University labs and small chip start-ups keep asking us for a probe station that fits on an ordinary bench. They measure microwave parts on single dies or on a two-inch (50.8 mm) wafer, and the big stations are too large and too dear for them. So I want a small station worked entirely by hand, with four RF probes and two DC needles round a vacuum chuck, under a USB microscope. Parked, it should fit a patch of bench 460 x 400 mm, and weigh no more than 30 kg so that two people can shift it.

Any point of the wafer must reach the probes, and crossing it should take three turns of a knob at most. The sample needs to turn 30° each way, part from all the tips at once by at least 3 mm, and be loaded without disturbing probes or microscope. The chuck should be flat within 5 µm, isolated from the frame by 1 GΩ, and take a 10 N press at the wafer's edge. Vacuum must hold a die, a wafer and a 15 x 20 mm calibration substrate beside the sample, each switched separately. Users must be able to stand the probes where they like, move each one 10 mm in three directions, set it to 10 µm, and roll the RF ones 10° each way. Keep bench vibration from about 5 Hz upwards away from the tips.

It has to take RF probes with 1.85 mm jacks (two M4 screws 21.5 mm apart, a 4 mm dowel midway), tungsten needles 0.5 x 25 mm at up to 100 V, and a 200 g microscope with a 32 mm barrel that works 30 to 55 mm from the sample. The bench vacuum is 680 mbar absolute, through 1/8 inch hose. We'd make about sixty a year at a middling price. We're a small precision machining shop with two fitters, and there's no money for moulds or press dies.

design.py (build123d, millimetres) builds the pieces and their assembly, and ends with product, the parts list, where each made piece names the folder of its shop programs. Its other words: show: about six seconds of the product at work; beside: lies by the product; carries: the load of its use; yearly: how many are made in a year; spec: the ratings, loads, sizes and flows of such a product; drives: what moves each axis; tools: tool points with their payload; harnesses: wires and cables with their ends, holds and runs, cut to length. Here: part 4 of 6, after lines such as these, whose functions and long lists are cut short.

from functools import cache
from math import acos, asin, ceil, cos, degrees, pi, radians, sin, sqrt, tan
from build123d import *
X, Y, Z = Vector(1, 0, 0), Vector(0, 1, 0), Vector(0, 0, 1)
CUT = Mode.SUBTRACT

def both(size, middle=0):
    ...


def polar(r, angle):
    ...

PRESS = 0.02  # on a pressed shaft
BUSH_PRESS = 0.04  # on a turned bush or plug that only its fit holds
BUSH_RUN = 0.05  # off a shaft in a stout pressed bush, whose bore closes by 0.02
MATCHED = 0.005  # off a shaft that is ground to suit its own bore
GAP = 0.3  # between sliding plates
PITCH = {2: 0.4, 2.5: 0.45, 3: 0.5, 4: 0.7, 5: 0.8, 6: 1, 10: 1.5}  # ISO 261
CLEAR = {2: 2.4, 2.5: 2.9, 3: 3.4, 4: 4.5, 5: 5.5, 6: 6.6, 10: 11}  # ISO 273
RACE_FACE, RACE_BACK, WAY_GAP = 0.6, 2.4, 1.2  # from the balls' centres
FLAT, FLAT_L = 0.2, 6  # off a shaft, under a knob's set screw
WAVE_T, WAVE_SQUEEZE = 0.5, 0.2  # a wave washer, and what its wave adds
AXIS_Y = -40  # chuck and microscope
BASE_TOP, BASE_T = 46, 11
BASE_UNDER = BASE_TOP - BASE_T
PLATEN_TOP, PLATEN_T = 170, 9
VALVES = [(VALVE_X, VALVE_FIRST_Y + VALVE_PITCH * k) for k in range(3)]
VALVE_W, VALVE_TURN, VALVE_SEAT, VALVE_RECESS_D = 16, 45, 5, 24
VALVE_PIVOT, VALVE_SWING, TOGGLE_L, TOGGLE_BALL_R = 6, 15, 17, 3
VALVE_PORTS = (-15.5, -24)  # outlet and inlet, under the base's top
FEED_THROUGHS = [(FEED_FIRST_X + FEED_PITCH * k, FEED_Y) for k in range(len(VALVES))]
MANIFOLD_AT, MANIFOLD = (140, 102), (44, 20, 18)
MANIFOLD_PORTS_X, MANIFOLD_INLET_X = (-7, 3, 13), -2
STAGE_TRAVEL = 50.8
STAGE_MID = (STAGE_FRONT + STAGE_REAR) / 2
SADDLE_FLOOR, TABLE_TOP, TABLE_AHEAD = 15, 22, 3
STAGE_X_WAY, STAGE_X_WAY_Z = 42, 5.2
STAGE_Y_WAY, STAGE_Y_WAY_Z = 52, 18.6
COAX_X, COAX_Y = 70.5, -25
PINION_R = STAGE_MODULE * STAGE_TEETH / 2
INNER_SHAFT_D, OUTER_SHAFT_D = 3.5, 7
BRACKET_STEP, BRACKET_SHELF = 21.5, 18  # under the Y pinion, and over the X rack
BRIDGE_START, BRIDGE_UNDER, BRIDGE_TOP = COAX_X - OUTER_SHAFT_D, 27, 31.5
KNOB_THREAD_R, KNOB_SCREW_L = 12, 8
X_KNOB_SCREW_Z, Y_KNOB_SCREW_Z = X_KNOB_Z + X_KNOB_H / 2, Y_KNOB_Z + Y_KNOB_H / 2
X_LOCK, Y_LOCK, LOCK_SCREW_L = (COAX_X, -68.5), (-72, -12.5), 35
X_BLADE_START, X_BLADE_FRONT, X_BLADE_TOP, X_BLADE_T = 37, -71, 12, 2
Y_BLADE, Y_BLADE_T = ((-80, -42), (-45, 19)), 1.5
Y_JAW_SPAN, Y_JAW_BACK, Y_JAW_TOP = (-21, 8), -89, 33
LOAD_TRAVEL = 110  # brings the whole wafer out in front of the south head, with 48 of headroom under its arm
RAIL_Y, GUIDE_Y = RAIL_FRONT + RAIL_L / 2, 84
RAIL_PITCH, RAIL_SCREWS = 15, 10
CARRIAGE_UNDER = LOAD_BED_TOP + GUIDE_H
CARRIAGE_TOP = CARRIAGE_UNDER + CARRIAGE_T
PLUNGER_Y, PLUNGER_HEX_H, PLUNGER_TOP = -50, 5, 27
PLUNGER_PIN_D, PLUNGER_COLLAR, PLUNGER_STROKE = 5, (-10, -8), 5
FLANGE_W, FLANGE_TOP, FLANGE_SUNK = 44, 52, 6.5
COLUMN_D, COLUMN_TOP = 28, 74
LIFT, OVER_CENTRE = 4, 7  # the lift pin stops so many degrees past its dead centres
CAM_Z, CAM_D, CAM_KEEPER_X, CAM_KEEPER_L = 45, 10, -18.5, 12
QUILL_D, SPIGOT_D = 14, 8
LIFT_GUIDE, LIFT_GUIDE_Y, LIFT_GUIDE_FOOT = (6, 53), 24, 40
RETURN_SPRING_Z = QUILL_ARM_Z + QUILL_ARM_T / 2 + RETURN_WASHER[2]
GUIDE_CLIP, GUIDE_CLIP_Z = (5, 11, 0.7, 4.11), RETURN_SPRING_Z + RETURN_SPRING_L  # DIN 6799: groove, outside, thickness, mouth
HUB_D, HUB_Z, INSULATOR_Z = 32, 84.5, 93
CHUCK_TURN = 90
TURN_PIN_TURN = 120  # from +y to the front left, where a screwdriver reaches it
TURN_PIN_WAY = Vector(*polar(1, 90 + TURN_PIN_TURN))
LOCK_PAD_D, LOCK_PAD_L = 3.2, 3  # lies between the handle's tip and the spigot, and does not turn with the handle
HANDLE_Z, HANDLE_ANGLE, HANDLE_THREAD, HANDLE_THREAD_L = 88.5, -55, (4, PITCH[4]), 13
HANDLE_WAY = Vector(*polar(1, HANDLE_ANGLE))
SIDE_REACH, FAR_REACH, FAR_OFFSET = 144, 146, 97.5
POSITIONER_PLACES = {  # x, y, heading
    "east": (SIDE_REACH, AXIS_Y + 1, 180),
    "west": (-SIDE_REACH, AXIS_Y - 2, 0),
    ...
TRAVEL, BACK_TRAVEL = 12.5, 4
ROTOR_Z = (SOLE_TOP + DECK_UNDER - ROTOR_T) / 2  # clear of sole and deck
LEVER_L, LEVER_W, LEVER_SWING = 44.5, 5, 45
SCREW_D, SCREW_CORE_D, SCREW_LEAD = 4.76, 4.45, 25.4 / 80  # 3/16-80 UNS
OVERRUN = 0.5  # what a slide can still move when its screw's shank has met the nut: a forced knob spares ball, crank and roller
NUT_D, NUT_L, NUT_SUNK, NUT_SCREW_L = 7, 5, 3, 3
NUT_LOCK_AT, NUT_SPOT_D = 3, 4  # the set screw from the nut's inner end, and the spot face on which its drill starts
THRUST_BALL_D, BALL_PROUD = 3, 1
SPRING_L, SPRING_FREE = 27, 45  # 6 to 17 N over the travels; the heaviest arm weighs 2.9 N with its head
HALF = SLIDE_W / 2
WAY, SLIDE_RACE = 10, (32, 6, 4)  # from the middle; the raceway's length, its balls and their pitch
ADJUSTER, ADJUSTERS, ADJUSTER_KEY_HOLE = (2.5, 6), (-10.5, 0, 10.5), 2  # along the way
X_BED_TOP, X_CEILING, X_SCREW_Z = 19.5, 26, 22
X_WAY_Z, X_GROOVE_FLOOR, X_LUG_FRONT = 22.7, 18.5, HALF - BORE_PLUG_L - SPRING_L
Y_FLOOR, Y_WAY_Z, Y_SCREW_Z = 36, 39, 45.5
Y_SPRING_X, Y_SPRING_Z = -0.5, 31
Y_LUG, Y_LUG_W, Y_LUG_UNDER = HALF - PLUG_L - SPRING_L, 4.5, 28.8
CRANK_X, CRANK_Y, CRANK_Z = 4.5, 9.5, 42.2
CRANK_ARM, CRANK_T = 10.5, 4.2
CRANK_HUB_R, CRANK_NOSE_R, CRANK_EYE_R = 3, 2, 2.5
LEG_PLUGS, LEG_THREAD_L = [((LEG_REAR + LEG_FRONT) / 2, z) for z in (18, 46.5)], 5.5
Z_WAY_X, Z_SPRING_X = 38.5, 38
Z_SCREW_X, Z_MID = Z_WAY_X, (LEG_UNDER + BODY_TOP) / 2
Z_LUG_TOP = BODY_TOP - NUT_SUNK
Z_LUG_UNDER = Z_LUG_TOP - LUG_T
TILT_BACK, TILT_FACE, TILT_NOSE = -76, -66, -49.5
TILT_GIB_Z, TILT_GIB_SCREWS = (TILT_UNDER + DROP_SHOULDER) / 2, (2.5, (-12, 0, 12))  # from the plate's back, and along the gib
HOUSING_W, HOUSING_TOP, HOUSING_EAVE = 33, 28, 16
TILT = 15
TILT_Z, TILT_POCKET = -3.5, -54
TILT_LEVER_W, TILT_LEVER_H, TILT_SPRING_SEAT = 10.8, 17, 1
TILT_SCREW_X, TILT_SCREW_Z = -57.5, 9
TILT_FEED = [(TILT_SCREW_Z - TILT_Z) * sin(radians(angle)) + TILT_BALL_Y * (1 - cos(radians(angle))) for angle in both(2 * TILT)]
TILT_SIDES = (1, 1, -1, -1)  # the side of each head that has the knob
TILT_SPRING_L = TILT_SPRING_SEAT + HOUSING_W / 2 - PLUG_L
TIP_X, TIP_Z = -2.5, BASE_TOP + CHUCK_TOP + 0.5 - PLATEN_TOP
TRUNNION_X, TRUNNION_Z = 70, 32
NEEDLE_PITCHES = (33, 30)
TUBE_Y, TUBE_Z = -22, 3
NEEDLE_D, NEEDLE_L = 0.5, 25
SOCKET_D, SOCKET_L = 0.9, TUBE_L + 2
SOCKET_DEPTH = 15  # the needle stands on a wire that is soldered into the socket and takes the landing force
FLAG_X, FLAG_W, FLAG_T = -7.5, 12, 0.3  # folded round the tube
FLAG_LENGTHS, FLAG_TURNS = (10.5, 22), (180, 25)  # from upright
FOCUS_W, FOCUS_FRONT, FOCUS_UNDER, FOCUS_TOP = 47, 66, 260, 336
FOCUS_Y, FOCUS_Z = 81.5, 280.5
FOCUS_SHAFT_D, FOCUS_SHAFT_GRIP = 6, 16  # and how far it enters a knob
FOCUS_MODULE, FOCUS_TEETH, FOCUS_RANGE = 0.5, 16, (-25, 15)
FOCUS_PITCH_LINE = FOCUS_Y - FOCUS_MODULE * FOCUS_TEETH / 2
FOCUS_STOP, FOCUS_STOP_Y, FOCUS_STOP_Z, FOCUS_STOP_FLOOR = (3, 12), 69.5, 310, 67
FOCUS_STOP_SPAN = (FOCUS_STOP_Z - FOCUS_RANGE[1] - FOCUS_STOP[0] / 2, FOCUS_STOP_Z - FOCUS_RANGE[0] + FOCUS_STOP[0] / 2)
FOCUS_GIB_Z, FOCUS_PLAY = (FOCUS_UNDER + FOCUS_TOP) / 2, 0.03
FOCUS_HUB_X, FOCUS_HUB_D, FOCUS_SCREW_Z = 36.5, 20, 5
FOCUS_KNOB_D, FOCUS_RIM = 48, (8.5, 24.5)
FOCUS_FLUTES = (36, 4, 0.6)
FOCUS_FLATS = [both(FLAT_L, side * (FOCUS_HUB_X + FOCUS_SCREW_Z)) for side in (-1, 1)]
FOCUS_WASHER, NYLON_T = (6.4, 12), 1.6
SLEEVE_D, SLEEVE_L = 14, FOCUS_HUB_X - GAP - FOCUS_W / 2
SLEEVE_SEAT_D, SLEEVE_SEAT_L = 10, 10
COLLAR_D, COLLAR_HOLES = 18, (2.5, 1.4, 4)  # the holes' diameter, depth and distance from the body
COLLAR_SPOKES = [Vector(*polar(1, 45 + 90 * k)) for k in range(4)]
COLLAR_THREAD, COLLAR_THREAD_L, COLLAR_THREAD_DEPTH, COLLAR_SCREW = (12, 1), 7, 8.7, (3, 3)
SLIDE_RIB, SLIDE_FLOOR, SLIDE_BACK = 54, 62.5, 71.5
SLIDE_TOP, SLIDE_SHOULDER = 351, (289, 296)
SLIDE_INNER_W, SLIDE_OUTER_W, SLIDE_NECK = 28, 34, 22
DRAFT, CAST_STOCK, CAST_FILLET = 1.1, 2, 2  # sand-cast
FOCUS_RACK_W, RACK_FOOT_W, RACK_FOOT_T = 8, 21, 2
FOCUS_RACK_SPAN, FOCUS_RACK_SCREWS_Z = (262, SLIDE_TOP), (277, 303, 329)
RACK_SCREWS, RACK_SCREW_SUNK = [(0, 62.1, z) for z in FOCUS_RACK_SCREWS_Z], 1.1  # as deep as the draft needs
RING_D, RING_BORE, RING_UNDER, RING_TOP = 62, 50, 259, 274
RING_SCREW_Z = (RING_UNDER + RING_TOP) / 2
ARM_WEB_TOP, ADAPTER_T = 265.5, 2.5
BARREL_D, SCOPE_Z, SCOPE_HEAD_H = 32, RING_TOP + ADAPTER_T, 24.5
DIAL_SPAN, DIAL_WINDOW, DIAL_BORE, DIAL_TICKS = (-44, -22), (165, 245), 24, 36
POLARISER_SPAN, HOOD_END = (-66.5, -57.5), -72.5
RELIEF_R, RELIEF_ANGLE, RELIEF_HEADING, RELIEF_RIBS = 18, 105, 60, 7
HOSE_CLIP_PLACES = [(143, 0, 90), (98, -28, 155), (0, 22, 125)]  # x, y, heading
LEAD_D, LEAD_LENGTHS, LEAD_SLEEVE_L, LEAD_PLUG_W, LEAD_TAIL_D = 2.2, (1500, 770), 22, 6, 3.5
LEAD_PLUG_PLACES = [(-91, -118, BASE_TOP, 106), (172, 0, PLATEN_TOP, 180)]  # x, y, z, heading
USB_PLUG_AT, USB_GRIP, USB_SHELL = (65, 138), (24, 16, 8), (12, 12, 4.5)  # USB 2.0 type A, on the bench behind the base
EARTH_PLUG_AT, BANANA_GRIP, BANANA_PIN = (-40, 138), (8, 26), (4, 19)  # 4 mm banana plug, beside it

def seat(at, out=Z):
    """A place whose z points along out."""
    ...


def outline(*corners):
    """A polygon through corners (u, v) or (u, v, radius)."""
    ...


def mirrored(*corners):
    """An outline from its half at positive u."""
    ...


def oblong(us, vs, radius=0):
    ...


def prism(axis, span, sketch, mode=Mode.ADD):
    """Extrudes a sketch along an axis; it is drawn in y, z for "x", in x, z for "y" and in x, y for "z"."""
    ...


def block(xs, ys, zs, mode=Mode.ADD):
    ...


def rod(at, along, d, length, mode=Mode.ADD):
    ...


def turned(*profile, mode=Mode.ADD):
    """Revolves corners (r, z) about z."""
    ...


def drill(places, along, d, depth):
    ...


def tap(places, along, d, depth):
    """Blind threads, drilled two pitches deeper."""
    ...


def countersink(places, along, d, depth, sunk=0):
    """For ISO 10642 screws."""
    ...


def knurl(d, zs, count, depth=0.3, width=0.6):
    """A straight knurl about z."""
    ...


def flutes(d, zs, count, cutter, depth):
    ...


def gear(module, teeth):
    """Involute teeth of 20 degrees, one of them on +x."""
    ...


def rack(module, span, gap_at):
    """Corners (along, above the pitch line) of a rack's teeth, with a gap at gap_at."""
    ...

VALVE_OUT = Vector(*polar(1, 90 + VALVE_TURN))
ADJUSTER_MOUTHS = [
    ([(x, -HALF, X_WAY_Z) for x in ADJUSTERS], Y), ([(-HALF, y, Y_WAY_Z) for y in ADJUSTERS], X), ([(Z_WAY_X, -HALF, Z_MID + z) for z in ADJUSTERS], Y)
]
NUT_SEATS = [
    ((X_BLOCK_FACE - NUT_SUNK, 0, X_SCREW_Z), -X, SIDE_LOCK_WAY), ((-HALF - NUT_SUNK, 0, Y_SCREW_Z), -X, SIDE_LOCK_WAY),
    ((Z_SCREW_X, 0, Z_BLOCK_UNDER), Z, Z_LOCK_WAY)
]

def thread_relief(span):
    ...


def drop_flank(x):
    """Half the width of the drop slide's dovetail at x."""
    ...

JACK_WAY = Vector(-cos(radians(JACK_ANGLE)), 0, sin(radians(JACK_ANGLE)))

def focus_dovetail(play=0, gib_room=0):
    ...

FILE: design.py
def lean(z):
    """How far a cast wall has drawn in at z, over the parting at the arm's underside."""
    return (z - RING_UNDER) * tan(radians(DRAFT))


@cache
def focus_slide_casting():
    """With stock on the back and in the ring."""
    half, outer, inner = FOCUS_W / 2 - 0.25, SLIDE_OUTER_W / 2 + lean(SLIDE_TOP), SLIDE_INNER_W / 2 - lean(SLIDE_TOP)
    back, rib, floor, (hip, shoulder) = SLIDE_BACK + CAST_STOCK + 1, SLIDE_RIB - lean(SLIDE_TOP), SLIDE_FLOOR - lean(SLIDE_TOP), SLIDE_SHOULDER
    ring_r, core_r = RING_D / 2, RING_BORE / 2 - CAST_STOCK
    with BuildPart() as trough:
        loft(
            [Plane.XY.offset(z) * oblong(both(2 * (inner + lean(z))), (AXIS_Y, floor + lean(z)), CAST_FILLET + 0.5) for z in (ARM_WEB_TOP, SLIDE_TOP + 1)],
            ruled=True
        )
        with Locations((0, AXIS_Y, (RING_UNDER + RING_TOP) / 2)):
            Cone(ring_r, ring_r - lean(RING_TOP), RING_TOP - RING_UNDER, mode=CUT)
        fillet(trough.edges().group_by(Axis.Z)[0], CAST_FILLET)
    with BuildPart() as casting:
        prism("x", (-half, half), outline(
            (AXIS_Y, RING_UNDER), (back, RING_UNDER), (back - lean(SLIDE_TOP), SLIDE_TOP), (SLIDE_FLOOR, SLIDE_TOP), (rib + lean(SLIDE_TOP - 3), SLIDE_TOP - 3),
            (rib + lean(shoulder), shoulder), (AXIS_Y + ring_r, RING_TOP - 1), (AXIS_Y, RING_TOP - 1)))
        prism(
            "y", (AXIS_Y, back),
            mirrored((half, RING_UNDER), (half - lean(hip), hip), (outer - lean(shoulder), shoulder), (outer - lean(SLIDE_TOP), SLIDE_TOP)), Mode.INTERSECT
        )
        add(trough.part, mode=CUT)
        with Locations((0, AXIS_Y, (RING_UNDER + RING_TOP) / 2)):
            Cone(ring_r, ring_r - lean(RING_TOP), RING_TOP - RING_UNDER)
            Cone(core_r, core_r + lean(RING_TOP), RING_TOP - RING_UNDER, mode=CUT)
    return casting.part


def make_focus_slide():
    casting = focus_slide_casting()
    with BuildPart() as slide:
        add(casting)
        block(both(FOCUS_W), (FOCUS_FRONT - GAP, FOCUS_Y), (RING_UNDER, SLIDE_TOP), CUT)
        prism("z", (RING_UNDER, SLIDE_TOP), focus_dovetail())
        drill([(0, AXIS_Y, RING_UNDER)], Z, RING_BORE, RING_TOP - RING_UNDER)
        drill([(0, AXIS_Y, RING_SCREW_Z)], X, 4, RING_D)
        countersink([Vector(at) - Y * RACK_SCREW_SUNK for at in RACK_SCREWS], Y, 2, 11, RACK_SCREW_SUNK)
        prism("y", (FOCUS_STOP_FLOOR, SLIDE_BACK), oblong((SLIDE_NECK / 2 - 1.5, FOCUS_W / 2), FOCUS_STOP_SPAN, 1.5), CUT)  # for the stop screw
    return slide.part


def make_focus_rack():
    teeth = [(FOCUS_PITCH_LINE + h, z) for z, h in rack(FOCUS_MODULE, FOCUS_RACK_SPAN, FOCUS_Z)]
    with BuildPart() as bar:
        block(both(RACK_FOOT_W), (SLIDE_BACK, SLIDE_BACK + RACK_FOOT_T), FOCUS_RACK_SPAN)
        prism("x", both(FOCUS_RACK_W), outline(*teeth, (SLIDE_BACK, FOCUS_RACK_SPAN[1]), (SLIDE_BACK, FOCUS_RACK_SPAN[0])))
        tap([(0, SLIDE_BACK, z) for z in FOCUS_RACK_SCREWS_Z], Y, 2, 3.5)
    return bar.part


def make_focus_pinion():
    end = FOCUS_HUB_X + FOCUS_SHAFT_GRIP
    with BuildPart() as shaft:
        rod((0, 0, -end), Z, FOCUS_SHAFT_D - BUSH_RUN, 2 * end)
        chamfer(shaft.edges().filter_by(GeomType.CIRCLE), 0.5)
        prism("z", both(FOCUS_RACK_W + 2), gear(FOCUS_MODULE, FOCUS_TEETH))
        for span in FOCUS_FLATS:
            block((FOCUS_SHAFT_D / 2 - FLAT, FOCUS_SHAFT_D), both(FOCUS_SHAFT_D), span, CUT)
    return shaft.part


def focus_sleeve(d, length):
    """From the body's side outward."""
    r, seat_r = FOCUS_SHAFT_D / 2, (SLEEVE_SEAT_D + BUSH_PRESS) / 2
    with BuildPart() as sleeve:
        turned(
            (r, -SLEEVE_SEAT_L), (seat_r - 0.3, -SLEEVE_SEAT_L), (seat_r, 0.7 - SLEEVE_SEAT_L), (seat_r, 0), (d / 2, 0), (d / 2, length - 0.4),
            (d / 2 - 0.4, length), (r, length)
        )
    return sleeve.part


def make_focus_sleeve():
    return focus_sleeve(SLEEVE_D, SLEEVE_L)


def make_threaded_sleeve():
    return focus_sleeve(COLLAR_THREAD[0], COLLAR_THREAD_L)


def make_friction_collar():
    """A pin spanner screws it outward against the washers, for a heavier microscope; a set screw locks it."""
    (d, pitch), (hole_d, depth, height) = COLLAR_THREAD, COLLAR_HOLES
    with BuildPart() as collar:
        rod((0, 0, 0), Z, COLLAR_D, SLEEVE_L)
        chamfer(collar.edges().filter_by(GeomType.CIRCLE), 0.4)
        drill([(0, 0, 0)], Z, d, COLLAR_THREAD_DEPTH)
        drill([(0, 0, 0)], Z, d - pitch, COLLAR_THREAD_DEPTH + 2 * pitch)
        drill([(0, 0, 0)], Z, CLEAR[FOCUS_SHAFT_D], SLEEVE_L)
        for out in COLLAR_SPOKES:
            drill([out * COLLAR_D / 2 + Z * height], -out, hole_d, depth)
        drill([(0, 0, height)], X, COLLAR_SCREW[0], COLLAR_D)
    return collar.part


def make_focus_knob():
    r, hub, (rim, top) = FOCUS_KNOB_D / 2, FOCUS_HUB_D / 2, FOCUS_RIM
    with BuildPart() as knob:
        turned(
            (0, 0), (hub, 0, 1), (hub, rim + 3), (r - 4, rim + 3), (r - 4, rim + 1), (r - 3, rim), (r, rim, 1.5), (r, top, 1.5), (r - 4, top),
            (r - 6, top - 1.5), (0, top - 1.5)
        )
        flutes(FOCUS_KNOB_D, FOCUS_RIM, *FOCUS_FLUTES)
        drill([(0, 0, 0)], Z, FOCUS_SHAFT_D, FOCUS_SHAFT_GRIP + 2)
        drill([(0, 0, 0)], Z, FOCUS_WASHER[1] + 0.5, WAVE_T + NYLON_T - GAP)  # for the friction washers
        drill([(0, 0, FOCUS_SCREW_Z)], X, 3, hub)
    return knob.part


def make_scope_adapter():
    r, bore, depth = RING_BORE / 2 - 0.05, BARREL_D / 2 + 0.05, RING_TOP - RING_UNDER - 1
    with BuildPart() as adapter:
        turned(
            (bore, -depth), (r - 0.5, -depth), (r, 0.5 - depth), (r, 0), (RING_D / 2 - 0.6, 0), (RING_D / 2, 0.6), (RING_D / 2, ADAPTER_T, 0.8),
            (bore, ADAPTER_T)
        )
        drill([(0, 0, RING_SCREW_Z - RING_TOP)], X, CLEAR[4], RING_D)
    return adapter.part


def dial_window():
    return outline((0, 0), *[polar(BARREL_D, angle) for angle in DIAL_WINDOW])


def make_scope_body():
    """From the shoulder that rests on the adapter."""
    r, nose = BARREL_D / 2, POLARISER_SPAN[1]
    with BuildPart() as body:
        turned((0, nose + 3.5), (5, nose + 3.5), (5, nose), (r - 0.8, nose), (r, -20), (r, 0),
               (r + 0.8, 0), (r + 0.8, 5.7), (r + 0.5, 6), (r + 0.8, 6.3), (r + 0.5, 15, 40), (r - 1.6, SCOPE_HEAD_H, 1.5), (0, SCOPE_HEAD_H))
        prism("z", DIAL_SPAN, dial_window(), CUT)
        rod((0, 0, DIAL_SPAN[0]), Z, DIAL_BORE, DIAL_SPAN[1] - DIAL_SPAN[0])
    return body.part


def make_scope_dial():
    low, high = DIAL_SPAN
    with BuildPart() as dial:
        rod((0, 0, low), Z, BARREL_D - 1, high - low)
        knurl(BARREL_D - 1, (low + 5, high), 60)
        knurl(BARREL_D - 1, (low, low + 2), DIAL_TICKS, 0.15, 0.3)  # the magnification scale
        prism("z", DIAL_SPAN, dial_window(), Mode.INTERSECT)
        drill([(0, 0, low)], Z, DIAL_BORE, high - low)
    return dial.part


def make_scope_polariser():
    r, (low, high) = BARREL_D / 2, POLARISER_SPAN
    with BuildPart() as collar:
        turned((12, high), (r, high, 0.6), (r, high - 3.5), (r - 0.4, high - 3.9), (r - 0.4, low, 0.8), (12, low))
    return collar.part


def make_scope_hood():
    with BuildPart() as hood:
        turned((13, POLARISER_SPAN[0]), (14.5, POLARISER_SPAN[0]), (13.5, HOOD_END, 1), (12, HOOD_END))
    return hood.part


def make_scope_relief():
    """The ribbed strain relief, which leans toward +x."""
    bend = Axis((RELIEF_R, 0, 0), (0, 1, 0))
    with BuildPart() as relief:
        for d, start, arc in [(5, 0, RELIEF_ANGLE), *[(9.5 - 0.5 * k, RELIEF_ANGLE * k / RELIEF_RIBS, RELIEF_ANGLE / 10) for k in range(RELIEF_RIBS)]]:
            with BuildSketch(mode=Mode.PRIVATE) as rib:
                Circle(d / 2)
            revolve(rib.sketch.rotate(bend, start), bend, arc)
    return relief.part


def make_usb_plug():
    """From the end at which the cable enters."""
    (grip_l, grip_w, grip_t), (length, width, height) = USB_GRIP, USB_SHELL
    with BuildPart() as plug:
        prism("z", (0, grip_l), oblong(both(grip_t), both(grip_w), 2))
        prism("z", (grip_l, grip_l + length), oblong(both(height), both(width), 0.6))
        block((0, height / 2 - 0.3), both(width - 0.9), (grip_l + 3, grip_l + length), CUT)
    return plug.part


# ================================================================ Places
HERE = Location()
STAGE = Location((0, AXIS_Y, BASE_TOP))
COAX = STAGE * Location((COAX_X, COAX_Y, 0))
KNOB_SCREWS = [(0, d / 2 - FLAT + KNOB_SCREW_L, z) for d, z in ((INNER_SHAFT_D, X_KNOB_SCREW_Z), (OUTER_SHAFT_D, Y_KNOB_SCREW_Z))]
POSITIONERS = [Location((x, y, PLATEN_TOP), (0, 0, heading)) for x, y, heading in POSITIONER_PLACES.values()]
LEVER_ANGLES = [-LEVER_SWING if name == "north" else LEVER_SWING for name in POSITIONER_PLACES]
ROTORS = [place * Location((0, 0, ROTOR_Z), (0, 0, angle)) for place, angle in zip(POSITIONERS, LEVER_ANGLES)]
HEADS = [
    *[place * Location((SIDE_REACH, 0, 0)) for place in POSITIONERS[:2]],
    *[place * Location((FAR_REACH, -FAR_OFFSET, 0), (0, 0, -90)) for place in POSITIONERS[2:4]],
]
HOLDERS = [place * Location((TRUNNION_X, 0, TRUNNION_Z), (0, pitch, 0)) for place, pitch in zip(POSITIONERS[4:], NEEDLE_PITCHES)]
NEEDLE_TIPS = [(TRUNNION_Z + TUBE_Z * cos(radians(pitch)) - TIP_Z - 0.1) / sin(radians(pitch)) for pitch in NEEDLE_PITCHES]
FLAGS = [holder * Location((FLAG_X, TUBE_Y, TUBE_Z), (turn, 0, 0)) for holder, turn in zip(HOLDERS, FLAG_TURNS)]
TUBE_REARS = [holder * Location((tip - NEEDLE_L + SOCKET_DEPTH - SOCKET_L, TUBE_Y, TUBE_Z)) for holder, tip in zip(HOLDERS, NEEDLE_TIPS)]
TUBES, BOOTS = ([rear * seat((0, 0, 0), along) for rear in TUBE_REARS] for along in (X, -X))
X_TIP, Y_TIP, Z_TIP = (-HALF - BALL_PROUD, 0, X_SCREW_Z), (CRANK_X - CRANK_NOSE_R, 0, Y_SCREW_Z), (Z_SCREW_X, 0, Z_LUG_TOP + BALL_PROUD)
# A screw's z runs from its tip to its knob, and its clip is pushed on along its x.
X_SCREWS = [place * Location(Plane(X_TIP, x_dir=-Z, z_dir=-X)) for place in POSITIONERS]
Y_SCREWS = [place * Location(Plane(Y_TIP, x_dir=-Z, z_dir=-X)) for place in POSITIONERS]
Z_SCREWS = [place * Location(Plane(Z_TIP, x_dir=-X, z_dir=Z)) for place in POSITIONERS]
TILT_TIPS = [(TILT_SCREW_X, side * (TILT_LEVER_W / 2 + BALL_PROUD), TILT_SCREW_Z) for side in TILT_SIDES]
TILT_SCREWS = [head * Location(Plane(tip, x_dir=X, z_dir=Y * side)) for head, tip, side in zip(HEADS, TILT_TIPS, TILT_SIDES)]
TILT_BORES = [head * seat((TILT_SCREW_X, 0, TILT_SCREW_Z), Y * -side) for head, side in zip(HEADS, TILT_SIDES)]  # z runs away from the knob
NUT_LOCK_R = (NUT_D + PRESS) / 2 + NUT_SCREW_L
NUT_LOCKS = [seat(Vector(at) + along * NUT_LOCK_AT + out * NUT_LOCK_R, out) for at, along, out in NUT_SEATS]
TILT_NUT_LOCKS = [head * seat((TILT_SCREW_X + NUT_LOCK_R, side * (HOUSING_W - NUT_L) / 2, TILT_SCREW_Z), X) for head, side in zip(HEADS, TILT_SIDES)]
TILT_GIBS = [head * Location(Plane((TILT_BACK, drop_flank(TILT_BACK), TILT_GIB_Z), x_dir=Y, z_dir=-Z)) for head in HEADS]
SPRING_SEATS = [(Vector(X_LUG_FRONT, 0, X_SCREW_Z), X), (Vector(Y_SPRING_X, Y_LUG, Y_SPRING_Z), Y), (Vector(Z_SPRING_X, 0, Z_LUG_UNDER), -Z)]
BORE_PLUGS = [seat(at + along * SPRING_L, along) for at, along in SPRING_SEATS[::2]]
ADJUSTER_SEATS = [seat(Vector(at) + along * (HALF - WAY - RACE_BACK - ADJUSTER[1]), -along) for mouths, along in ADJUSTER_MOUTHS for at in mouths]
LIFT_LEVER_WAY = Vector(0, *polar(1, 180 + OVER_CENTRE))
LIFT_SHAFT = STAGE * Location(Plane((-FLANGE_W / 2, 0, CAM_Z), x_dir=-LIFT_LEVER_WAY, z_dir=X))
QUILL = STAGE * Rotation(0, 0, TURN_PIN_TURN)
LOCK_PAD = STAGE * seat(HANDLE_WAY * (SPIGOT_D - MATCHED) / 2 + Z * HANDLE_Z, HANDLE_WAY)
HANDLE = LOCK_PAD * Location((0, 0, LOCK_PAD_L))
LEG_PLUG_SEATS = [seat((x, side * (HALF - 0.3), z), Y * side) for side in (-1, 1) for x, z in LEG_PLUGS]
LEAD_CLIPS = [place * Location((LEG_PLUGS[1][0], HALF, LEG_PLUGS[1][1])) for place in POSITIONERS[4:]]
VALVE_PLACES = [Location((x, y, BASE_TOP)) for x, y in VALVES]
MANIFOLD_PLACE = Location((*MANIFOLD_AT, BASE_UNDER))
BARBS = {  # where each fitting seats, and the way it points
    "valve out": [(Vector(x, y, BASE_TOP + VALVE_PORTS[0]) + VALVE_OUT * VALVE_W / 2, VALVE_OUT) for x, y in VALVES],
    "valve in": [(Vector(x, y, BASE_TOP + VALVE_PORTS[1]) + VALVE_OUT * VALVE_W / 2, VALVE_OUT) for x, y in VALVES],
    "under": [(Vector(x, y, BASE_UNDER), -Z) for x, y in FEED_THROUGHS],
    "over": [(Vector(x, y, BASE_TOP), Z) for x, y in FEED_THROUGHS],
    "manifold": [(MANIFOLD_PLACE.position + Vector(x, -MANIFOLD[1] / 2, -MANIFOLD[2] / 2), -Y) for x in MANIFOLD_PORTS_X],
    "inlet": [(MANIFOLD_PLACE.position + Vector(MANIFOLD_INLET_X, MANIFOLD[1] / 2, -MANIFOLD[2] / 2), Y)],
}
HOSE_CLIPS = [Location((x, y, BASE_UNDER), (0, 0, heading)) for x, y, heading in HOSE_CLIP_PLACES]
LEAD_PLUGS = [Location(Plane((x, y, z + LEAD_PLUG_W / 2), x_dir=Z, z_dir=polar(1, heading))) for x, y, z, heading in LEAD_PLUG_PLACES]
USB_PLUG, EARTH_PLUG = Location(Plane((*USB_PLUG_AT, USB_GRIP[2] / 2), x_dir=Z, z_dir=X)), seat((*EARTH_PLUG_AT, BANANA_GRIP[0] / 2), -X)
FOCUS_GIB = Location(Plane((-SLIDE_NECK / 2 - FOCUS_PLAY, FOCUS_FRONT, FOCUS_GIB_Z), x_dir=-X, z_dir=-Z))
SCOPE = Location((0, AXIS_Y, SCOPE_Z))
RELIEF = SCOPE * Location((0, 0, SCOPE_HEAD_H), (0, 0, RELIEF_HEADING))


def each(piece, frames, places=(HERE,)):
    """A copy at each place in each frame."""
    return [frame * place * piece for frame in frames for place in places]


def seats(points, out=Z):
    return [seat(at, out) for at in points]


def ways(centre, along, across, way):
    """The two ball ways of a slide."""
    return [Location(Plane(Vector(centre) + across * side * way, x_dir=along, z_dir=along.cross(across * side))) for side in (-1, 1)]


def on_focus_shaft(x):
    """Right and left, with z outward and x to the rear."""
    return [Location(Plane((side * x, FOCUS_Y, FOCUS_Z), x_dir=Y, z_dir=X * side)) for side in (1, -1)]


POSITIONER_WAYS = ways((0, 0, X_WAY_Z), X, Y, WAY) + ways((0, 0, Y_WAY_Z), Y, X, WAY) + ways((Z_WAY_X, 0, Z_MID), Z, Y, WAY)
STAGE_X_WAYS = ways((0, STAGE_MID, STAGE_X_WAY_Z), X, Y, STAGE_X_WAY)
STAGE_Y_WAYS = ways((0, STAGE_MID - TABLE_AHEAD / 2, STAGE_Y_WAY_Z), Y, X, STAGE_Y_WAY)


# ================================================================ How it holds, moves and goes together
def one(name, k=0, row=0):
    """The copy of module k; rows are the x, y, z and tilt copies of a piece that serves them all."""
    return f"{name}-{row * len(POSITIONERS) + k + 1}"


def some(name, count, k=0):
    return [f"{name}-{k * count + n + 1}" for n in range(count)]


def point(frame, at):
    return [round(v, 4) for v in (frame * Location(at)).position]


def way(frame, along):
    return [round(v, 6) for v in (frame * Location(along)).position - frame.position]


def put(copies, along=None, travel=30, frame=HERE):
    step = {"put": [copies] if isinstance(copies, str) else copies}
    return step if along is None else {**step, "from": way(frame, along), "travel": travel}


def group(name, steps, along, travel, frame=HERE):
    return [{"group": name, "steps": steps}, put("@" + name, along, travel, frame)]


def joint(name, kind, on, frame, at, axis, span=None, **more):
    """A joint that moves the body of its own name."""
    return {
        "name": name, "type": kind, "on": on, "moves": name, "at": point(frame, at), "axis": way(frame, axis), **({"range": list(span)} if span else {}), **more
    }


def lock_screw(name, on, frame, at, axis, depth):
    """An M4 thumb screw that is tight as drawn, and can be screwed right out of a hole so deep."""
    return joint(name, "screw", on, frame, at, axis, (0, 360 * ceil(depth / PITCH[4])), pitch=PITCH[4], comes_out=True)


def stops(name, span, *pairs):
    return [{"joint": name, "at": at, "between": list(pair)} for at, pair in zip(span, pairs * 2)]


def turns(mm):
    """Degrees of a positioner's knob."""
    return round(mm / SCREW_LEAD * 360, 1)


def on_each(positioners, axis, value):
    return {f"{name} {axis}": value for name in positioners}


def thread(male, d, pitch, start, end):
    return {"male": male, "d": d, "pitch": pitch, "from": list(start), "to": list(end)}


def lead_thread(span):
    return thread(True, SCREW_D, SCREW_LEAD, (0, 0, span[0]), (0, 0, thread_relief(span)[0]))


NAMES = list(POSITIONER_PLACES)
LONG_RANGE, CROSS_RANGE, NEEDLE_LIFT = (-BACK_TRAVEL, TRAVEL - BACK_TRAVEL), both(TRAVEL), -16
X_SLIDE_RANGE, Z_SLIDE_RANGE = (LONG_RANGE[0], LONG_RANGE[1] + OVERRUN), (LONG_RANGE[0] - OVERRUN, LONG_RANGE[1])
LIFT_SWING = 180 + 2 * OVER_CENTRE
CHUCK_DOWN = {"lift lever": LIFT_SWING}
NEEDLES_FREE, NEEDLES_TIPPED = on_each(NAMES[4:], "needle lock", 90), on_each(NAMES[4:], "needle", NEEDLE_LIFT)
NEEDLES_UP = NEEDLES_FREE | NEEDLES_TIPPED
LOCKS_OPEN = {"x lock": 180, "y lock": 180, "chuck lock": 90, "plunger": PLUNGER_STROKE, **NEEDLES_FREE}
CHUCK_OUT = {"loading": LOAD_TRAVEL, "x knob": 340, "y knob": 300, **on_each(NAMES, "x screw", turns(-3.5)), **NEEDLES_TIPPED}
LINING_UP = {"chuck turn": 40, **on_each(NAMES, "y screw", turns(5)), **on_each(NAMES[:4], "tilt screw", turns(2))}


def frame_module():
    valve_barbs, toggle = [some("Hose barb", 3, row) for row in range(5)], Vector(0, *polar(1, 90 + VALVE_SWING))
    clips = some("Hose clip", len(HOSE_CLIPS))
    return {
        "bodies": {f"valve {k + 1}": [one("Valve toggle", k)] for k in range(3)},
        "joins": [[one("Isolator", k), one("Foot cup", k), "glue"] for k in range(4)]
        + [[plate, "Base-1", "glue"] for plate in ("Front plate-1", "Address plate-1", *clips)]
        + [[pin, "Base-1", "press"] for pin in some("Support dowel", 4)]
        + [["Manifold plug-1", "Manifold-1", "glue"]],  # anaerobic sealant shuts its thread
        "joints": [
            joint(f"valve {k + 1}", "hinge", "frame", place, (0, 0, VALVE_PIVOT), -X, (0, 2 * VALVE_SWING), holds_by=[one("Valve toggle", k), one("Valve", k)])
            for k, place in enumerate(VALVE_PLACES)
        ],
        "order": [
            put("Base-1"), put(some("Foot cup", 4), -Z), put(some("Foot screw", 4), -Z, 40), put(some("Isolator", 4), -Z, 40),
            put(["Front plate-1", "Address plate-1"], Z),
            *[{"put": [one("Valve", k), one("Valve toggle", k)], "path": [[0, 0, -15], way(HERE, toggle * -30)]} for k in range(3)],
            {"put": some("Valve nut", 3), "path": [[0, 0, 10], way(HERE, toggle * 20)]},
            put(valve_barbs[0] + valve_barbs[1], VALVE_OUT, 8), put(valve_barbs[2], -Z), put(valve_barbs[3], Z), put(clips, -Z),
            *group("manifold", [put("Manifold-1"), put("Manifold plug-1", X), put(valve_barbs[4], -Y), put("Hose barb-16", Y)], -Z, 40),
            put(some("Manifold screw", 2), -Z),
        ],
    }

def stage_module():
    half, per_degree = both(STAGE_TRAVEL), 2 * pi * PINION_R / 360
    knob_range = [mm / per_degree for mm in half]
    races = {axis: [[one(f"Stage {axis} {part} raceway", k) for part in ("inner", "outer")] for k in range(2)] for axis in "XY"}
    return {
        "bodies": {
            "stage x": [
                "Stage saddle-1", *some("Stage X inner raceway", 2), *some("Stage Y outer raceway", 2), "Stage cheek-1", *some("Stage cheek screw", 3),
                "Stage stop pin-1", "Knob bracket-1", "Pinion bush-1", "Knob bridge-1", *some("Bridge screw", 2), *some("Knob bracket screw", 2),
                "X lock jaw-1", *some("X jaw screw", 2), "Y lock jaw-1", *some("Y jaw screw", 2)
            ],
            "stage y": [
                "Stage table-1", *some("Stage Y inner raceway", 2), "Stage stop pin-2", "Y rack-1", *some("Y rack screw", 3), "Y lock blade-1",
                *some("Y blade screw", 3), "Loading bed-1", *some("Loading bed screw", 4), *some("Rail", 2), *some("Rail screw", 2 * RAIL_SCREWS)
            ],
            "x knob": ["X pinion-1", "Stage X knob-1", "Knob set screw-1", "X knob washer-1"],
            "y knob": ["Y pinion-1", "Stage Y knob-1", "Knob set screw-2", "Y knob washer-1"],
            "x lock": ["Stage lock screw-1"], "y lock": ["Stage lock screw-2"],
        },
        "joins": [
            *[[inner, tongue, "glue"] for axis, tongue in (("X", "Stage saddle-1"), ("Y", "Stage table-1")) for inner, _ in races[axis]],
            *[[outer, wall, "glue"] for (_, outer), wall in zip(races["X"] + races["Y"], ("Stage bed-1", "Stage bed-1", "Stage cheek-1", "Stage saddle-1"))],
            ["Stage stop pin-1", "Stage saddle-1", "press"], ["Stage stop pin-2", "Stage table-1", "press"], ["Pinion bush-1", "Knob bracket-1", "press"],
        ],
        "joints": [
            joint("stage x", "slide", "frame", STAGE, (0, STAGE_MID, STAGE_X_WAY_Z), X, half, holds_by=["Stage lock screw-1", "X lock blade-1"]),
            joint("stage y", "slide", "stage x", STAGE, (0, STAGE_MID, STAGE_Y_WAY_Z), Y, half, holds_by=["Stage lock screw-2", "Y lock blade-1"]),
            joint("x knob", "hinge", "stage x", COAX, (0, 0, SADDLE_FLOOR), Z, knob_range, after={"x lock": 90}),
            joint("y knob", "hinge", "stage x", COAX, (0, 0, BRIDGE_TOP), Z, knob_range, after={"y lock": 90}),
            lock_screw("x lock", "stage x", STAGE, (*X_LOCK, TABLE_TOP), Z, BRACKET_STEP - X_BLADE_TOP),
            lock_screw("y lock", "stage x", STAGE, (*Y_LOCK, BRIDGE_TOP), Z, Y_JAW_TOP - TABLE_TOP - Y_BLADE_T),
        ],
        "stops": stops("stage x", half, ("Stage stop pin-1", "Stage bed-1")) + stops("stage y", half, ("Stage stop pin-2", "Stage saddle-1")),
        "couples": [
            {"follows": f"stage {axis}", "drive": f"{axis} knob", "ratio": -per_degree, "between": [f"{axis.upper()} rack-1", f"{axis.upper()} pinion-1"]}
            for axis in "xy"
        ],
        "order": [
            put("Stage bed-1", Z), put(some("Stage bed screw", 4), Z), put("X rack-1", Z), put(some("X rack screw", 3), Z), put("X lock blade-1", -Y),
            put(some("X blade screw", 2), -Y),
            put("Stage saddle-1", Z), *[put(pair, -X, 140) for pair in races["X"]], put(some("Preload screw", 4), -Y), put("Stage stop pin-1", Z),
            put("Stage cheek-1", Z), put("Stage table-1", Z), put(some("Index bush", 2), Z),
            *[put(pair, Y, 110) for pair in races["Y"]], put(some("Stage cheek screw", 3), Z),
            put("Stage stop pin-2", Z),
            *group("knob bracket", [put("Knob bracket-1"), put("Pinion bush-1", Z), put("X pinion-1", -Z, 60)], Z, 60),
            put(some("Knob bracket screw", 2), X, 40),
            put("Y rack-1", Z), put(some("Y rack screw", 3), Z), put("Y pinion-1", Z, 50), put("Knob bridge-1", Z, 40), put(some("Bridge screw", 2), Z),
            put("Y knob washer-1", Z, 40), put("Stage Y knob-1", Z, 40), put("Knob set screw-2", Y), put("X knob washer-1", Z), put("Stage X knob-1", Z),
            put("Knob set screw-1", Y),
            put("X lock jaw-1", X, 45), put(some("X jaw screw", 2), X), put("Y lock blade-1", Z), put(some("Y blade screw", 3), Z), put("Y lock jaw-1", -X),
            put(some("Y jaw screw", 2), -X, 40), put(some("Stage lock screw", 2), Z),
        ],
    }


def chuck_module():
    return {
        "bodies": {
            "stage y": [*some("Index bush", 2), *some("Rest pin", 4), "Table plug-1"],
            "loading": [
                "Carriage-1", *some("Rail block", 2), *some("Rail block screw", 8), "Loading stop pin-1", "Plunger body-1", "Pedestal-1",
                *some("Pedestal screw", 4), "Quill bush-1", "Lift guide pin-1", "Lift shaft keeper-1", *some("Rest screw", 2), "Return spring-1",
                "Guide clip-1"
            ],
            "plunger": ["Plunger pin-1"], "lift lever": ["Lift shaft-1", "Lift pin-1", "Lift lever-1"],
            "lift": ["Quill-1", "Hub pin-1", "Quill arm-1", "Quill arm screw-1", "Arm plunger-1", "Return washer-1"],
            "chuck turn": ["Chuck hub-1", "Lock pad-1", "Insulator-1", "Chuck-1", *some("Chuck screw", 3), *some("Chuck barb", 3)],
            "chuck lock": ["Chuck handle-1", "Handle grip-1"],
        },
        "joins": [
            ["Loading stop pin-1", "Carriage-1", "press"], *[[bush, "Stage table-1", "press"] for bush in some("Index bush", 2)], ["Handle grip-1", "Chuck handle-1", "press"],
            *[[pin, "Lift shaft-1", "press"] for pin in ("Lift pin-1", "Lift lever-1")],
            *[[pin, "Pedestal-1", "press"] for pin in ("Lift guide pin-1", "Lift shaft keeper-1")],
            *[[pin, "Loading bed-1", "press"] for pin in some("Rest pin", 4)], ["Quill bush-1", "Pedestal-1", "glue"], ["Quill arm-1", "Quill-1", "clamp"],
            ["Guide clip-1", "Lift guide pin-1", "snap"],
        ],
        "joints": [
            joint(
                "loading", "slide", "stage y", STAGE, (0, GUIDE_Y, CARRIAGE_UNDER), -Y, (0, LOAD_TRAVEL), after={**CHUCK_DOWN, "plunger": PLUNGER_STROKE},
                holds_by=["Plunger pin-1", "Index bush-1"]
            ),
            joint("plunger", "slide", "loading", STAGE, (0, PLUNGER_Y, CARRIAGE_TOP), Z, (0, PLUNGER_STROKE)),
            joint("lift lever", "hinge", "loading", STAGE, (-FLANGE_W / 2, 0, CAM_Z), -X, (0, LIFT_SWING)),
            joint("lift", "slide", "loading", STAGE, (0, 0, COLUMN_TOP), Z, (-LIFT, 0)),
            joint("chuck turn", "hinge", "lift", STAGE, (0, 0, HUB_Z), Z, both(CHUCK_TURN), after={"chuck lock": 90}, holds_by=["Lock pad-1", "Quill-1"]),
            lock_screw("chuck lock", "chuck turn", STAGE, HANDLE_WAY * 10 + Z * HANDLE_Z, HANDLE_WAY, (HUB_D - SPIGOT_D) / 2 - LOCK_PAD_L),
        ],
        "stops": stops("loading", (0, LOAD_TRAVEL), ("Loading stop pin-1", "Loading bed-1"))
        + stops("plunger", (0, PLUNGER_STROKE), ("Plunger pin-1", "Index bush-1"), ("Plunger pin-1", "Plunger body-1"))
        + stops("lift lever", (0, LIFT_SWING), ("Lift lever-1", "Carriage-1")) + stops("chuck turn", both(CHUCK_TURN), ("Chuck hub-1", "Hub pin-1")),
        "followers": [{"joint": "lift", "between": ["Quill-1", "Lift pin-1"], "toward": -1}],
        "springs": [
            {
                "copy": "Return spring-1", "from": ["lift", point(STAGE, (0, LIFT_GUIDE_Y, RETURN_SPRING_Z))],
                "to": ["loading", point(STAGE, (0, LIFT_GUIDE_Y, GUIDE_CLIP_Z))]
            }
        ],
        "order": [
            put("Table plug-1", Z), *group("loading bed", [put("Loading bed-1"), put(some("Rest pin", 4), Z)], Z, 30),
            put(some("Loading bed screw", 4), Z), put(some("Rail", 2), Z), put(some("Rail screw", 2 * RAIL_SCREWS), Z),
            put(some("Rail block", 2), Y, 45),
            put("Carriage-1", Z), put(some("Rail block screw", 8), Z), put("Loading stop pin-1", Z), put(["Plunger body-1", "Plunger pin-1"], Z),
            *group("pedestal", [
                put("Pedestal-1"), put("Lift guide pin-1", Z), put("Quill bush-1", Z, 40),
                *group("lift shaft", [put("Lift shaft-1"), put("Lift pin-1", X), put("Lift lever-1", LIFT_LEVER_WAY)], -X, 30), put("Lift shaft keeper-1", -Z),
            ], Z, 60), put(some("Pedestal screw", 4), Z, 50), put(some("Rest screw", 2), Z),
            put("Quill-1", Z, 40), put("Quill arm-1", Z), put(["Quill arm screw-1", "Arm plunger-1"], X),
            put("Return washer-1", Z), put("Return spring-1", Z), put("Guide clip-1", -X),
            *group("chuck", [
                put("Chuck hub-1"), put("Insulator-1", Z), put("Chuck-1", Z), put(some("Chuck screw", 3), -Z), put(some("Chuck barb", 3), -X),
            ], Z, 20), put("Hub pin-1", TURN_PIN_WAY), put("Lock pad-1", HANDLE_WAY), put("Chuck handle-1", HANDLE_WAY), put("Handle grip-1", HANDLE_WAY),
            put(some("Support dowel", 4), Z),
            *group("platen", [  # it gets its supports on the bench, where a key reaches their deep holes, and comes off the base with them
                put("Post block-1"), put("Post-1", Z), put("Post screw-1", -Z, 70), put("Platen-1", -Z), put(some("Post block screw", 4), -Z),
                put(["Left support-1", "Right support-1"], -Z), put(some("Platen screw", 6)[:4], -Z, 90),
                {"put": ["Platen screw-5"], "path": [[0, 0, -20], [20, 0, 0]]}, {"put": ["Platen screw-6"], "path": [[0, 0, -20], [-20, 0, 0]]},
            ], Z, 170), put(some("Support screw", 4), -Z, 40), put("Platen earth screw-1", Z),
        ],
    }


def positioner_module(k):
    name, place = NAMES[k], POSITIONERS[k]
    x, y, z, crank, magnet = (f"{name} {part}" for part in ("x", "y", "z", "crank", "magnet"))
    a = lambda piece, row=0: one(piece, k, row)
    several = lambda piece, count: some(piece, count, k)
    fit = lambda copies, along, travel=30: put(copies, along, travel, place)
    inner, outer = ([some(race, 2, 3 * k + axis) for axis in range(3)] for race in ("Inner raceway", "Outer raceway"))
    screws = [a("Lead screw"), a("Cross screw"), a("Z screw")]
    blocks, z_bolts = [a(f"{axis} nut block") for axis in "XYZ"], [*several("Z block screw", 2), a("Z block middle screw")]
    arm = one(("Short arm", "Cranked arm", "DC bracket")[k // 2], k % 2)
    plate = a("Z plate") if k < 4 else one("DC plate", k - 4)
    cheeks = [[a(f"{axis} adjusting cheek"), a(f"{axis} cheek")] for axis in "XYZ"]
    adjusters, plugs = [some("Adjusting screw", len(ADJUSTERS), 3 * k + axis) for axis in range(3)], several("Bore plug", 2)
    nuts = [a("Lead nut"), a("Guide nut"), a("Lead nut", 1)]
    leg_plugs = several("Leg plug", 3) + ([one("Leg plug", k, 3)] if k < len(HEADS) else [])
    lever_range, crank_swing = sorted((0, -2 * LEVER_ANGLES[k])), degrees(asin(TRAVEL / 2 / CRANK_ARM))
    facing = {f"{other} z screw": turns(8) for other in NAMES[4:] if k >= 4 and other != name}  # the two needles point at each other
    clear = [{**NEEDLES_UP, **facing}, NEEDLES_UP, {**CHUCK_DOWN, **NEEDLES_UP}]
    on_clip, on_shank = lambda axis: (a("Screw clip", axis), nuts[axis]), lambda axis: (screws[axis], nuts[axis])
    nut_steps = lambda axis, out: [put(blocks[axis]), fit(nuts[axis], -out), fit(a("Nut set screw", axis), NUT_SEATS[axis][2])]
    screw_steps = lambda axis, out, clip_way: [
        *group(f"{name} screw {axis}", [put(screws[axis]), fit(a("Screw knob", axis), out)], out, 50, place), fit(a("Screw clip", axis), clip_way, 10)]
    way_steps = lambda axis, across: [
        fit(copies, across * side, 25) for n, side in enumerate((-1, 1)) for copies in ([inner[axis][n], outer[axis][n]], cheeks[axis][n])]
    return {
        "bodies": {
            magnet: [a("Magnet rotor"), *several("Rotor magnet", 4), a("Magnet knob"), a("Magnet knob pin")],
            x: [
                a("Saddle"), *cheeks[0], *cheeks[1], *several("X cheek screw", 4), *several("Y cheek screw", 4), *outer[0], *outer[1], a("Thrust ball"),
                a("Crank pin"), a("Crank sleeve"), a("Spring plug"), a("Spring guide"), a("Slide spring", 1), blocks[1], nuts[1], a("Nut set screw", 1),
                *several("Y block screw", 2), *adjusters[0], *adjusters[1]
            ],
            y: [
                a("Y rail"), a("Positioner body"), *inner[1], *inner[2], *several("Body screw", 2), *leg_plugs, a("Earth screw"), a("Type plate"),
                a("Slide spring", 2), plugs[1], blocks[2], nuts[2], a("Nut set screw", 2), *z_bolts
            ],
            z: [plate, *cheeks[2], *adjusters[2], *several("Cheek screw", 4), *outer[2], a("Thrust ball", 1), arm, *several("Arm screw", 2)],
            crank: [a("Bell crank"), a("Crank roller")],
            **{f"{slide} screw": [screws[axis], a("Screw knob", axis), a("Screw clip", axis)] for axis, slide in enumerate((x, y, z))},
        },
        "joins": [
            # The magnets hold through the pole shoes, and only with the lever on; with it off, the base slides anywhere on the platen
            [several("Pole shoe", 4)[0], "Platen-1", "magnet"], *[[shoe, a("Sole"), "glue"] for shoe in several("Pole shoe", 4)],
            *[[bar, a("Sole"), "glue"] for bar in several("Sole magnet", 4)], *[[disc, a("Magnet rotor"), "glue"] for disc in several("Rotor magnet", 4)],
            [a("Rotor pin"), a("Base deck"), "press"], [a("Magnet knob pin"), a("Magnet knob"), "press"], [a("Magnet knob pin"), a("Magnet rotor"), "press"],
            [plugs[0], a("X bed"), "press"], [plugs[1], a("Positioner body"), "press"],
            *[[piece, a("Saddle"), "press"] for piece in (a("Thrust ball"), a("Crank pin"), a("Spring plug"))], [a("Thrust ball", 1), plate, "press"],
            [a("Spring guide"), a("Spring plug"), "press"], [a("Type plate"), a("Positioner body"), "glue"],
            [a("Crank roller"), a("Bell crank"), "press"],  # only the bearing's inner ring is fast, and the outer one rolls
            *[[nuts[axis], blocks[axis], "press"] for axis in range(3)], *[[screws[axis], a("Screw knob", axis), "press"] for axis in range(3)],
            *[[a("Screw clip", axis), screws[axis], "snap"] for axis in range(3)],
        ],
        "joints": [
            joint(magnet, "hinge", "frame", place, (0, 0, ROTOR_Z), Z, lever_range, holds_by=[a("Rotor washer"), a("Magnet rotor")]),
            joint(x, "slide", "frame", place, (0, 0, X_WAY_Z), X, X_SLIDE_RANGE), joint(y, "slide", x, place, (0, 0, Y_WAY_Z), Y, CROSS_RANGE),
            joint(z, "slide", y, place, (Z_WAY_X, 0, Z_MID), Z, Z_SLIDE_RANGE),
            joint(crank, "hinge", x, place, (CRANK_X, CRANK_Y, CRANK_Z), Z, both(2 * crank_swing)),
            joint(f"{x} screw", "screw", "frame", place, X_TIP, X, map(turns, LONG_RANGE), pitch=SCREW_LEAD, after=clear[0]),
            joint(f"{y} screw", "screw", x, place, Y_TIP, X, map(turns, CROSS_RANGE), pitch=SCREW_LEAD, after=clear[1]),
            joint(f"{z} screw", "screw", y, place, Z_TIP, Z, map(turns, LONG_RANGE), pitch=SCREW_LEAD, after=clear[2]),
        ],
        "stops": stops(magnet, lever_range, (a("Magnet rotor"), a("Base spacer")))
        + stops(x, X_SLIDE_RANGE, (a("Saddle"), blocks[0]), (a("Saddle"), a("X bed")))
        + stops(z, Z_SLIDE_RANGE, (plate, a("Positioner body")), (plate, blocks[2]))
        + stops(f"{x} screw", map(turns, LONG_RANGE), on_clip(0), on_shank(0)) + stops(f"{y} screw", map(turns, CROSS_RANGE), on_clip(1), on_shank(1))
        + stops(f"{z} screw", map(turns, LONG_RANGE), on_shank(2), on_clip(2)),
        "followers": [
            {"joint": x, "between": [a("Thrust ball"), screws[0]], "toward": -1}, {"joint": crank, "between": [a("Bell crank"), screws[1]], "toward": -1},
            {"joint": y, "between": [a("Positioner body"), a("Crank roller")], "toward": -1},
            {"joint": z, "between": [a("Thrust ball", 1), screws[2]], "toward": 1},
        ],
        "springs": [
            {"copy": a("Slide spring", axis), "from": [slide, point(place, at)], "to": [bed, point(place, at + along * SPRING_L)]}
            for axis, (slide, bed, (at, along)) in enumerate(zip((x, y, z), ("frame", x, y), SPRING_SEATS))
        ],
        "order": [
            put(a("Sole")), fit(several("Pole shoe", 4), Z), fit(several("Sole magnet", 4), Z), fit(a("Rotor thrust washer"), Z),
            *group(
                f"{name} rotor",
                [put(a("Magnet rotor")), fit(several("Rotor magnet", 4), -Z), put(a("Magnet knob"), -X, 15, ROTORS[k]), fit(a("Magnet knob pin"), -Z)], Z, 20,
                place
            ),
            fit([a("Rotor washer"), a("Base spacer")], Z), fit(a("Base deck"), Z), fit(a("Rotor pin"), Z), fit(a("X bed"), Z),
            fit(several("X bed screw", 4), Z), *way_steps(0, Y),
            *group(f"{name} saddle", [put(a("Saddle")), fit(a("Thrust ball"), -X), fit(a("Crank pin"), Z)], Z, 30, place),
            fit(several("X cheek screw", 4), Z), fit(adjusters[0], -Y), fit(a("Crank sleeve"), Z),
            *group(f"{name} rail", [put(a("Y rail")), *way_steps(1, X)], Z, 30, place), fit(several("Y cheek screw", 4), Z), fit(adjusters[1], -X),
            fit(a("Slide spring", 1), Y, 40),
            *group(f"{name} plug", [put(a("Spring plug")), fit(a("Spring guide"), -Y)], Y, 45, place), fit(a("Bell crank"), Z), fit(a("Crank roller"), Z),
            *group(f"{name} nut 1", nut_steps(1, -X) + screw_steps(1, -X, Z), -X, 30, place), fit(several("Y block screw", 2), -X),
            *group(f"{name} nut 0", nut_steps(0, -X) + screw_steps(0, -X, Z), -X, 30, place), fit(several("X block screw", 2), -X),
            fit(a("Slide spring"), X, 45), fit(plugs[0], X),
            *group(f"{name} body", [
                put(a("Positioner body")), fit([*leg_plugs[:2], a("Earth screw")], -Y), fit(leg_plugs[2:], Y), *way_steps(2, Y),
                *group(f"{name} nut 2", nut_steps(2, Z), Z, 30, place), fit(z_bolts, Z), *screw_steps(2, Z, X),
                *group(f"{name} slide", [put(plate), fit(a("Thrust ball", 1), Z)], X, 30, place), fit(several("Cheek screw", 4), X), fit(adjusters[2], -Y),
                fit(a("Slide spring", 2), -Z, 40), fit(plugs[1], -Z),
            ], Z, 45, place), fit(several("Body screw", 2), Z), fit(a("Type plate"), Z),
            fit(arm, X), fit(several("Arm screw", 2), X),
        ],
    }


def head_module(k):
    name, head, side = NAMES[k], HEADS[k], TILT_SIDES[k]
    z, tilt = f"{name} z", f"{name} tilt"
    a = lambda piece, row=0: one(piece, k, row)
    several = lambda piece, count: some(piece, count, k)
    fit = lambda copies, along, travel=30: put(copies, along, travel, head)
    lever, ball, screw = one("Tilt lever" if side > 0 else "Left tilt lever", k % 2), a("Thrust ball", 2), a("Tilt screw")
    feed = [turns(mm) for mm in TILT_FEED]
    return {
        "bodies": {
            z: [
                a("Drop slide"), *several("Drop slide screw", 2), a("Tilt plate"), a("Tilt gib"), *several("Gib screw", 3), a("Tilt housing"),
                *several("Housing screw", 2), a("Lead nut", 2), a("Nut set screw", 3), a("Spring plug", 1), a("Tilt spring"), a("Tilt wave washer"),
                a("Tilt shim"), a("Head keeper screw")
            ],
            tilt: [lever, ball, a("Tilt shaft"), a("Rocker"), a("Probe dowel"), a("RF probe"), a("Probe tip"), a("Dust cap"), *several("Probe screw", 2)],
            f"{tilt} screw": [screw, a("Screw knob", 3), a("Screw clip", 3)],
        },
        "joins": [
            [a("Lead nut", 2), a("Tilt housing"), "press"], [a("Spring plug", 1), a("Tilt housing"), "press"], [ball, lever, "press"],
            [a("Tilt shaft"), lever, "press"], [a("Tilt shaft"), a("Rocker"), "press"],
            [a("Probe dowel"), a("Rocker"), "press"], [a("Dust cap"), a("RF probe"), "press"], [screw, a("Screw knob", 3), "press"],
            [a("Screw clip", 3), screw, "snap"],
        ],
        "joints": [
            joint(tilt, "hinge", z, head, (TILT_POCKET, 0, TILT_Z), X * side, both(2 * TILT)),
            joint(
                f"{tilt} screw", "screw", z, head, (TILT_SCREW_X, side * HOUSING_W / 2, TILT_SCREW_Z), Y * -side, feed, pitch=SCREW_LEAD,
                after={**CHUCK_DOWN, **NEEDLES_UP}
            ),
        ],
        "stops": stops(f"{tilt} screw", feed, (a("Screw clip", 3), a("Lead nut", 2)), (screw, a("Lead nut", 2))),
        "followers": [{"joint": tilt, "between": [ball, screw], "toward": -1}],
        "springs": [
            {
                "copy": a("Tilt spring"), "from": [tilt, point(head, (TILT_SCREW_X, side * TILT_SPRING_SEAT, TILT_SCREW_Z))],
                "to": [z, point(head, (TILT_SCREW_X, side * (TILT_SPRING_SEAT - TILT_SPRING_L), TILT_SCREW_Z))]
            }
        ],
        "order": [
            *group(f"{name} head", [
                put(a("Tilt housing")), fit(a("Lead nut", 2), Y * side), fit(a("Nut set screw", 3), X),
                *group(f"{name} screw 3", [put(screw), fit(a("Screw knob", 3), Y * side)], Y * side, 30, head), fit(a("Screw clip", 3), -X, 15),
                *group(f"{name} lever", [put(lever), fit(ball, Y * side), fit(a("Tilt shaft"), X), fit(a("Tilt wave washer"), X)], -X, 30, head),
                fit(a("Tilt shim"), X), fit(a("Rocker"), X), fit(a("Probe dowel"), Z),
                fit(a("Tilt plate"), -X), fit(several("Housing screw", 2), -X), fit(a("Tilt spring"), Y * -side), fit(a("Spring plug", 1), Y * -side),
                fit(a("Drop slide"), Z, 45), fit(a("Tilt gib"), -Z, 40), fit(several("Gib screw", 3), Y, 14), fit(a("Head keeper screw"), -X),
            ], X, 20, head), fit(several("Drop slide screw", 2), X),
            fit([a("RF probe"), a("Probe tip")], Z), fit(several("Probe screw", 2), Z), fit(a("Dust cap"), JACK_WAY, 12),
        ],
    }
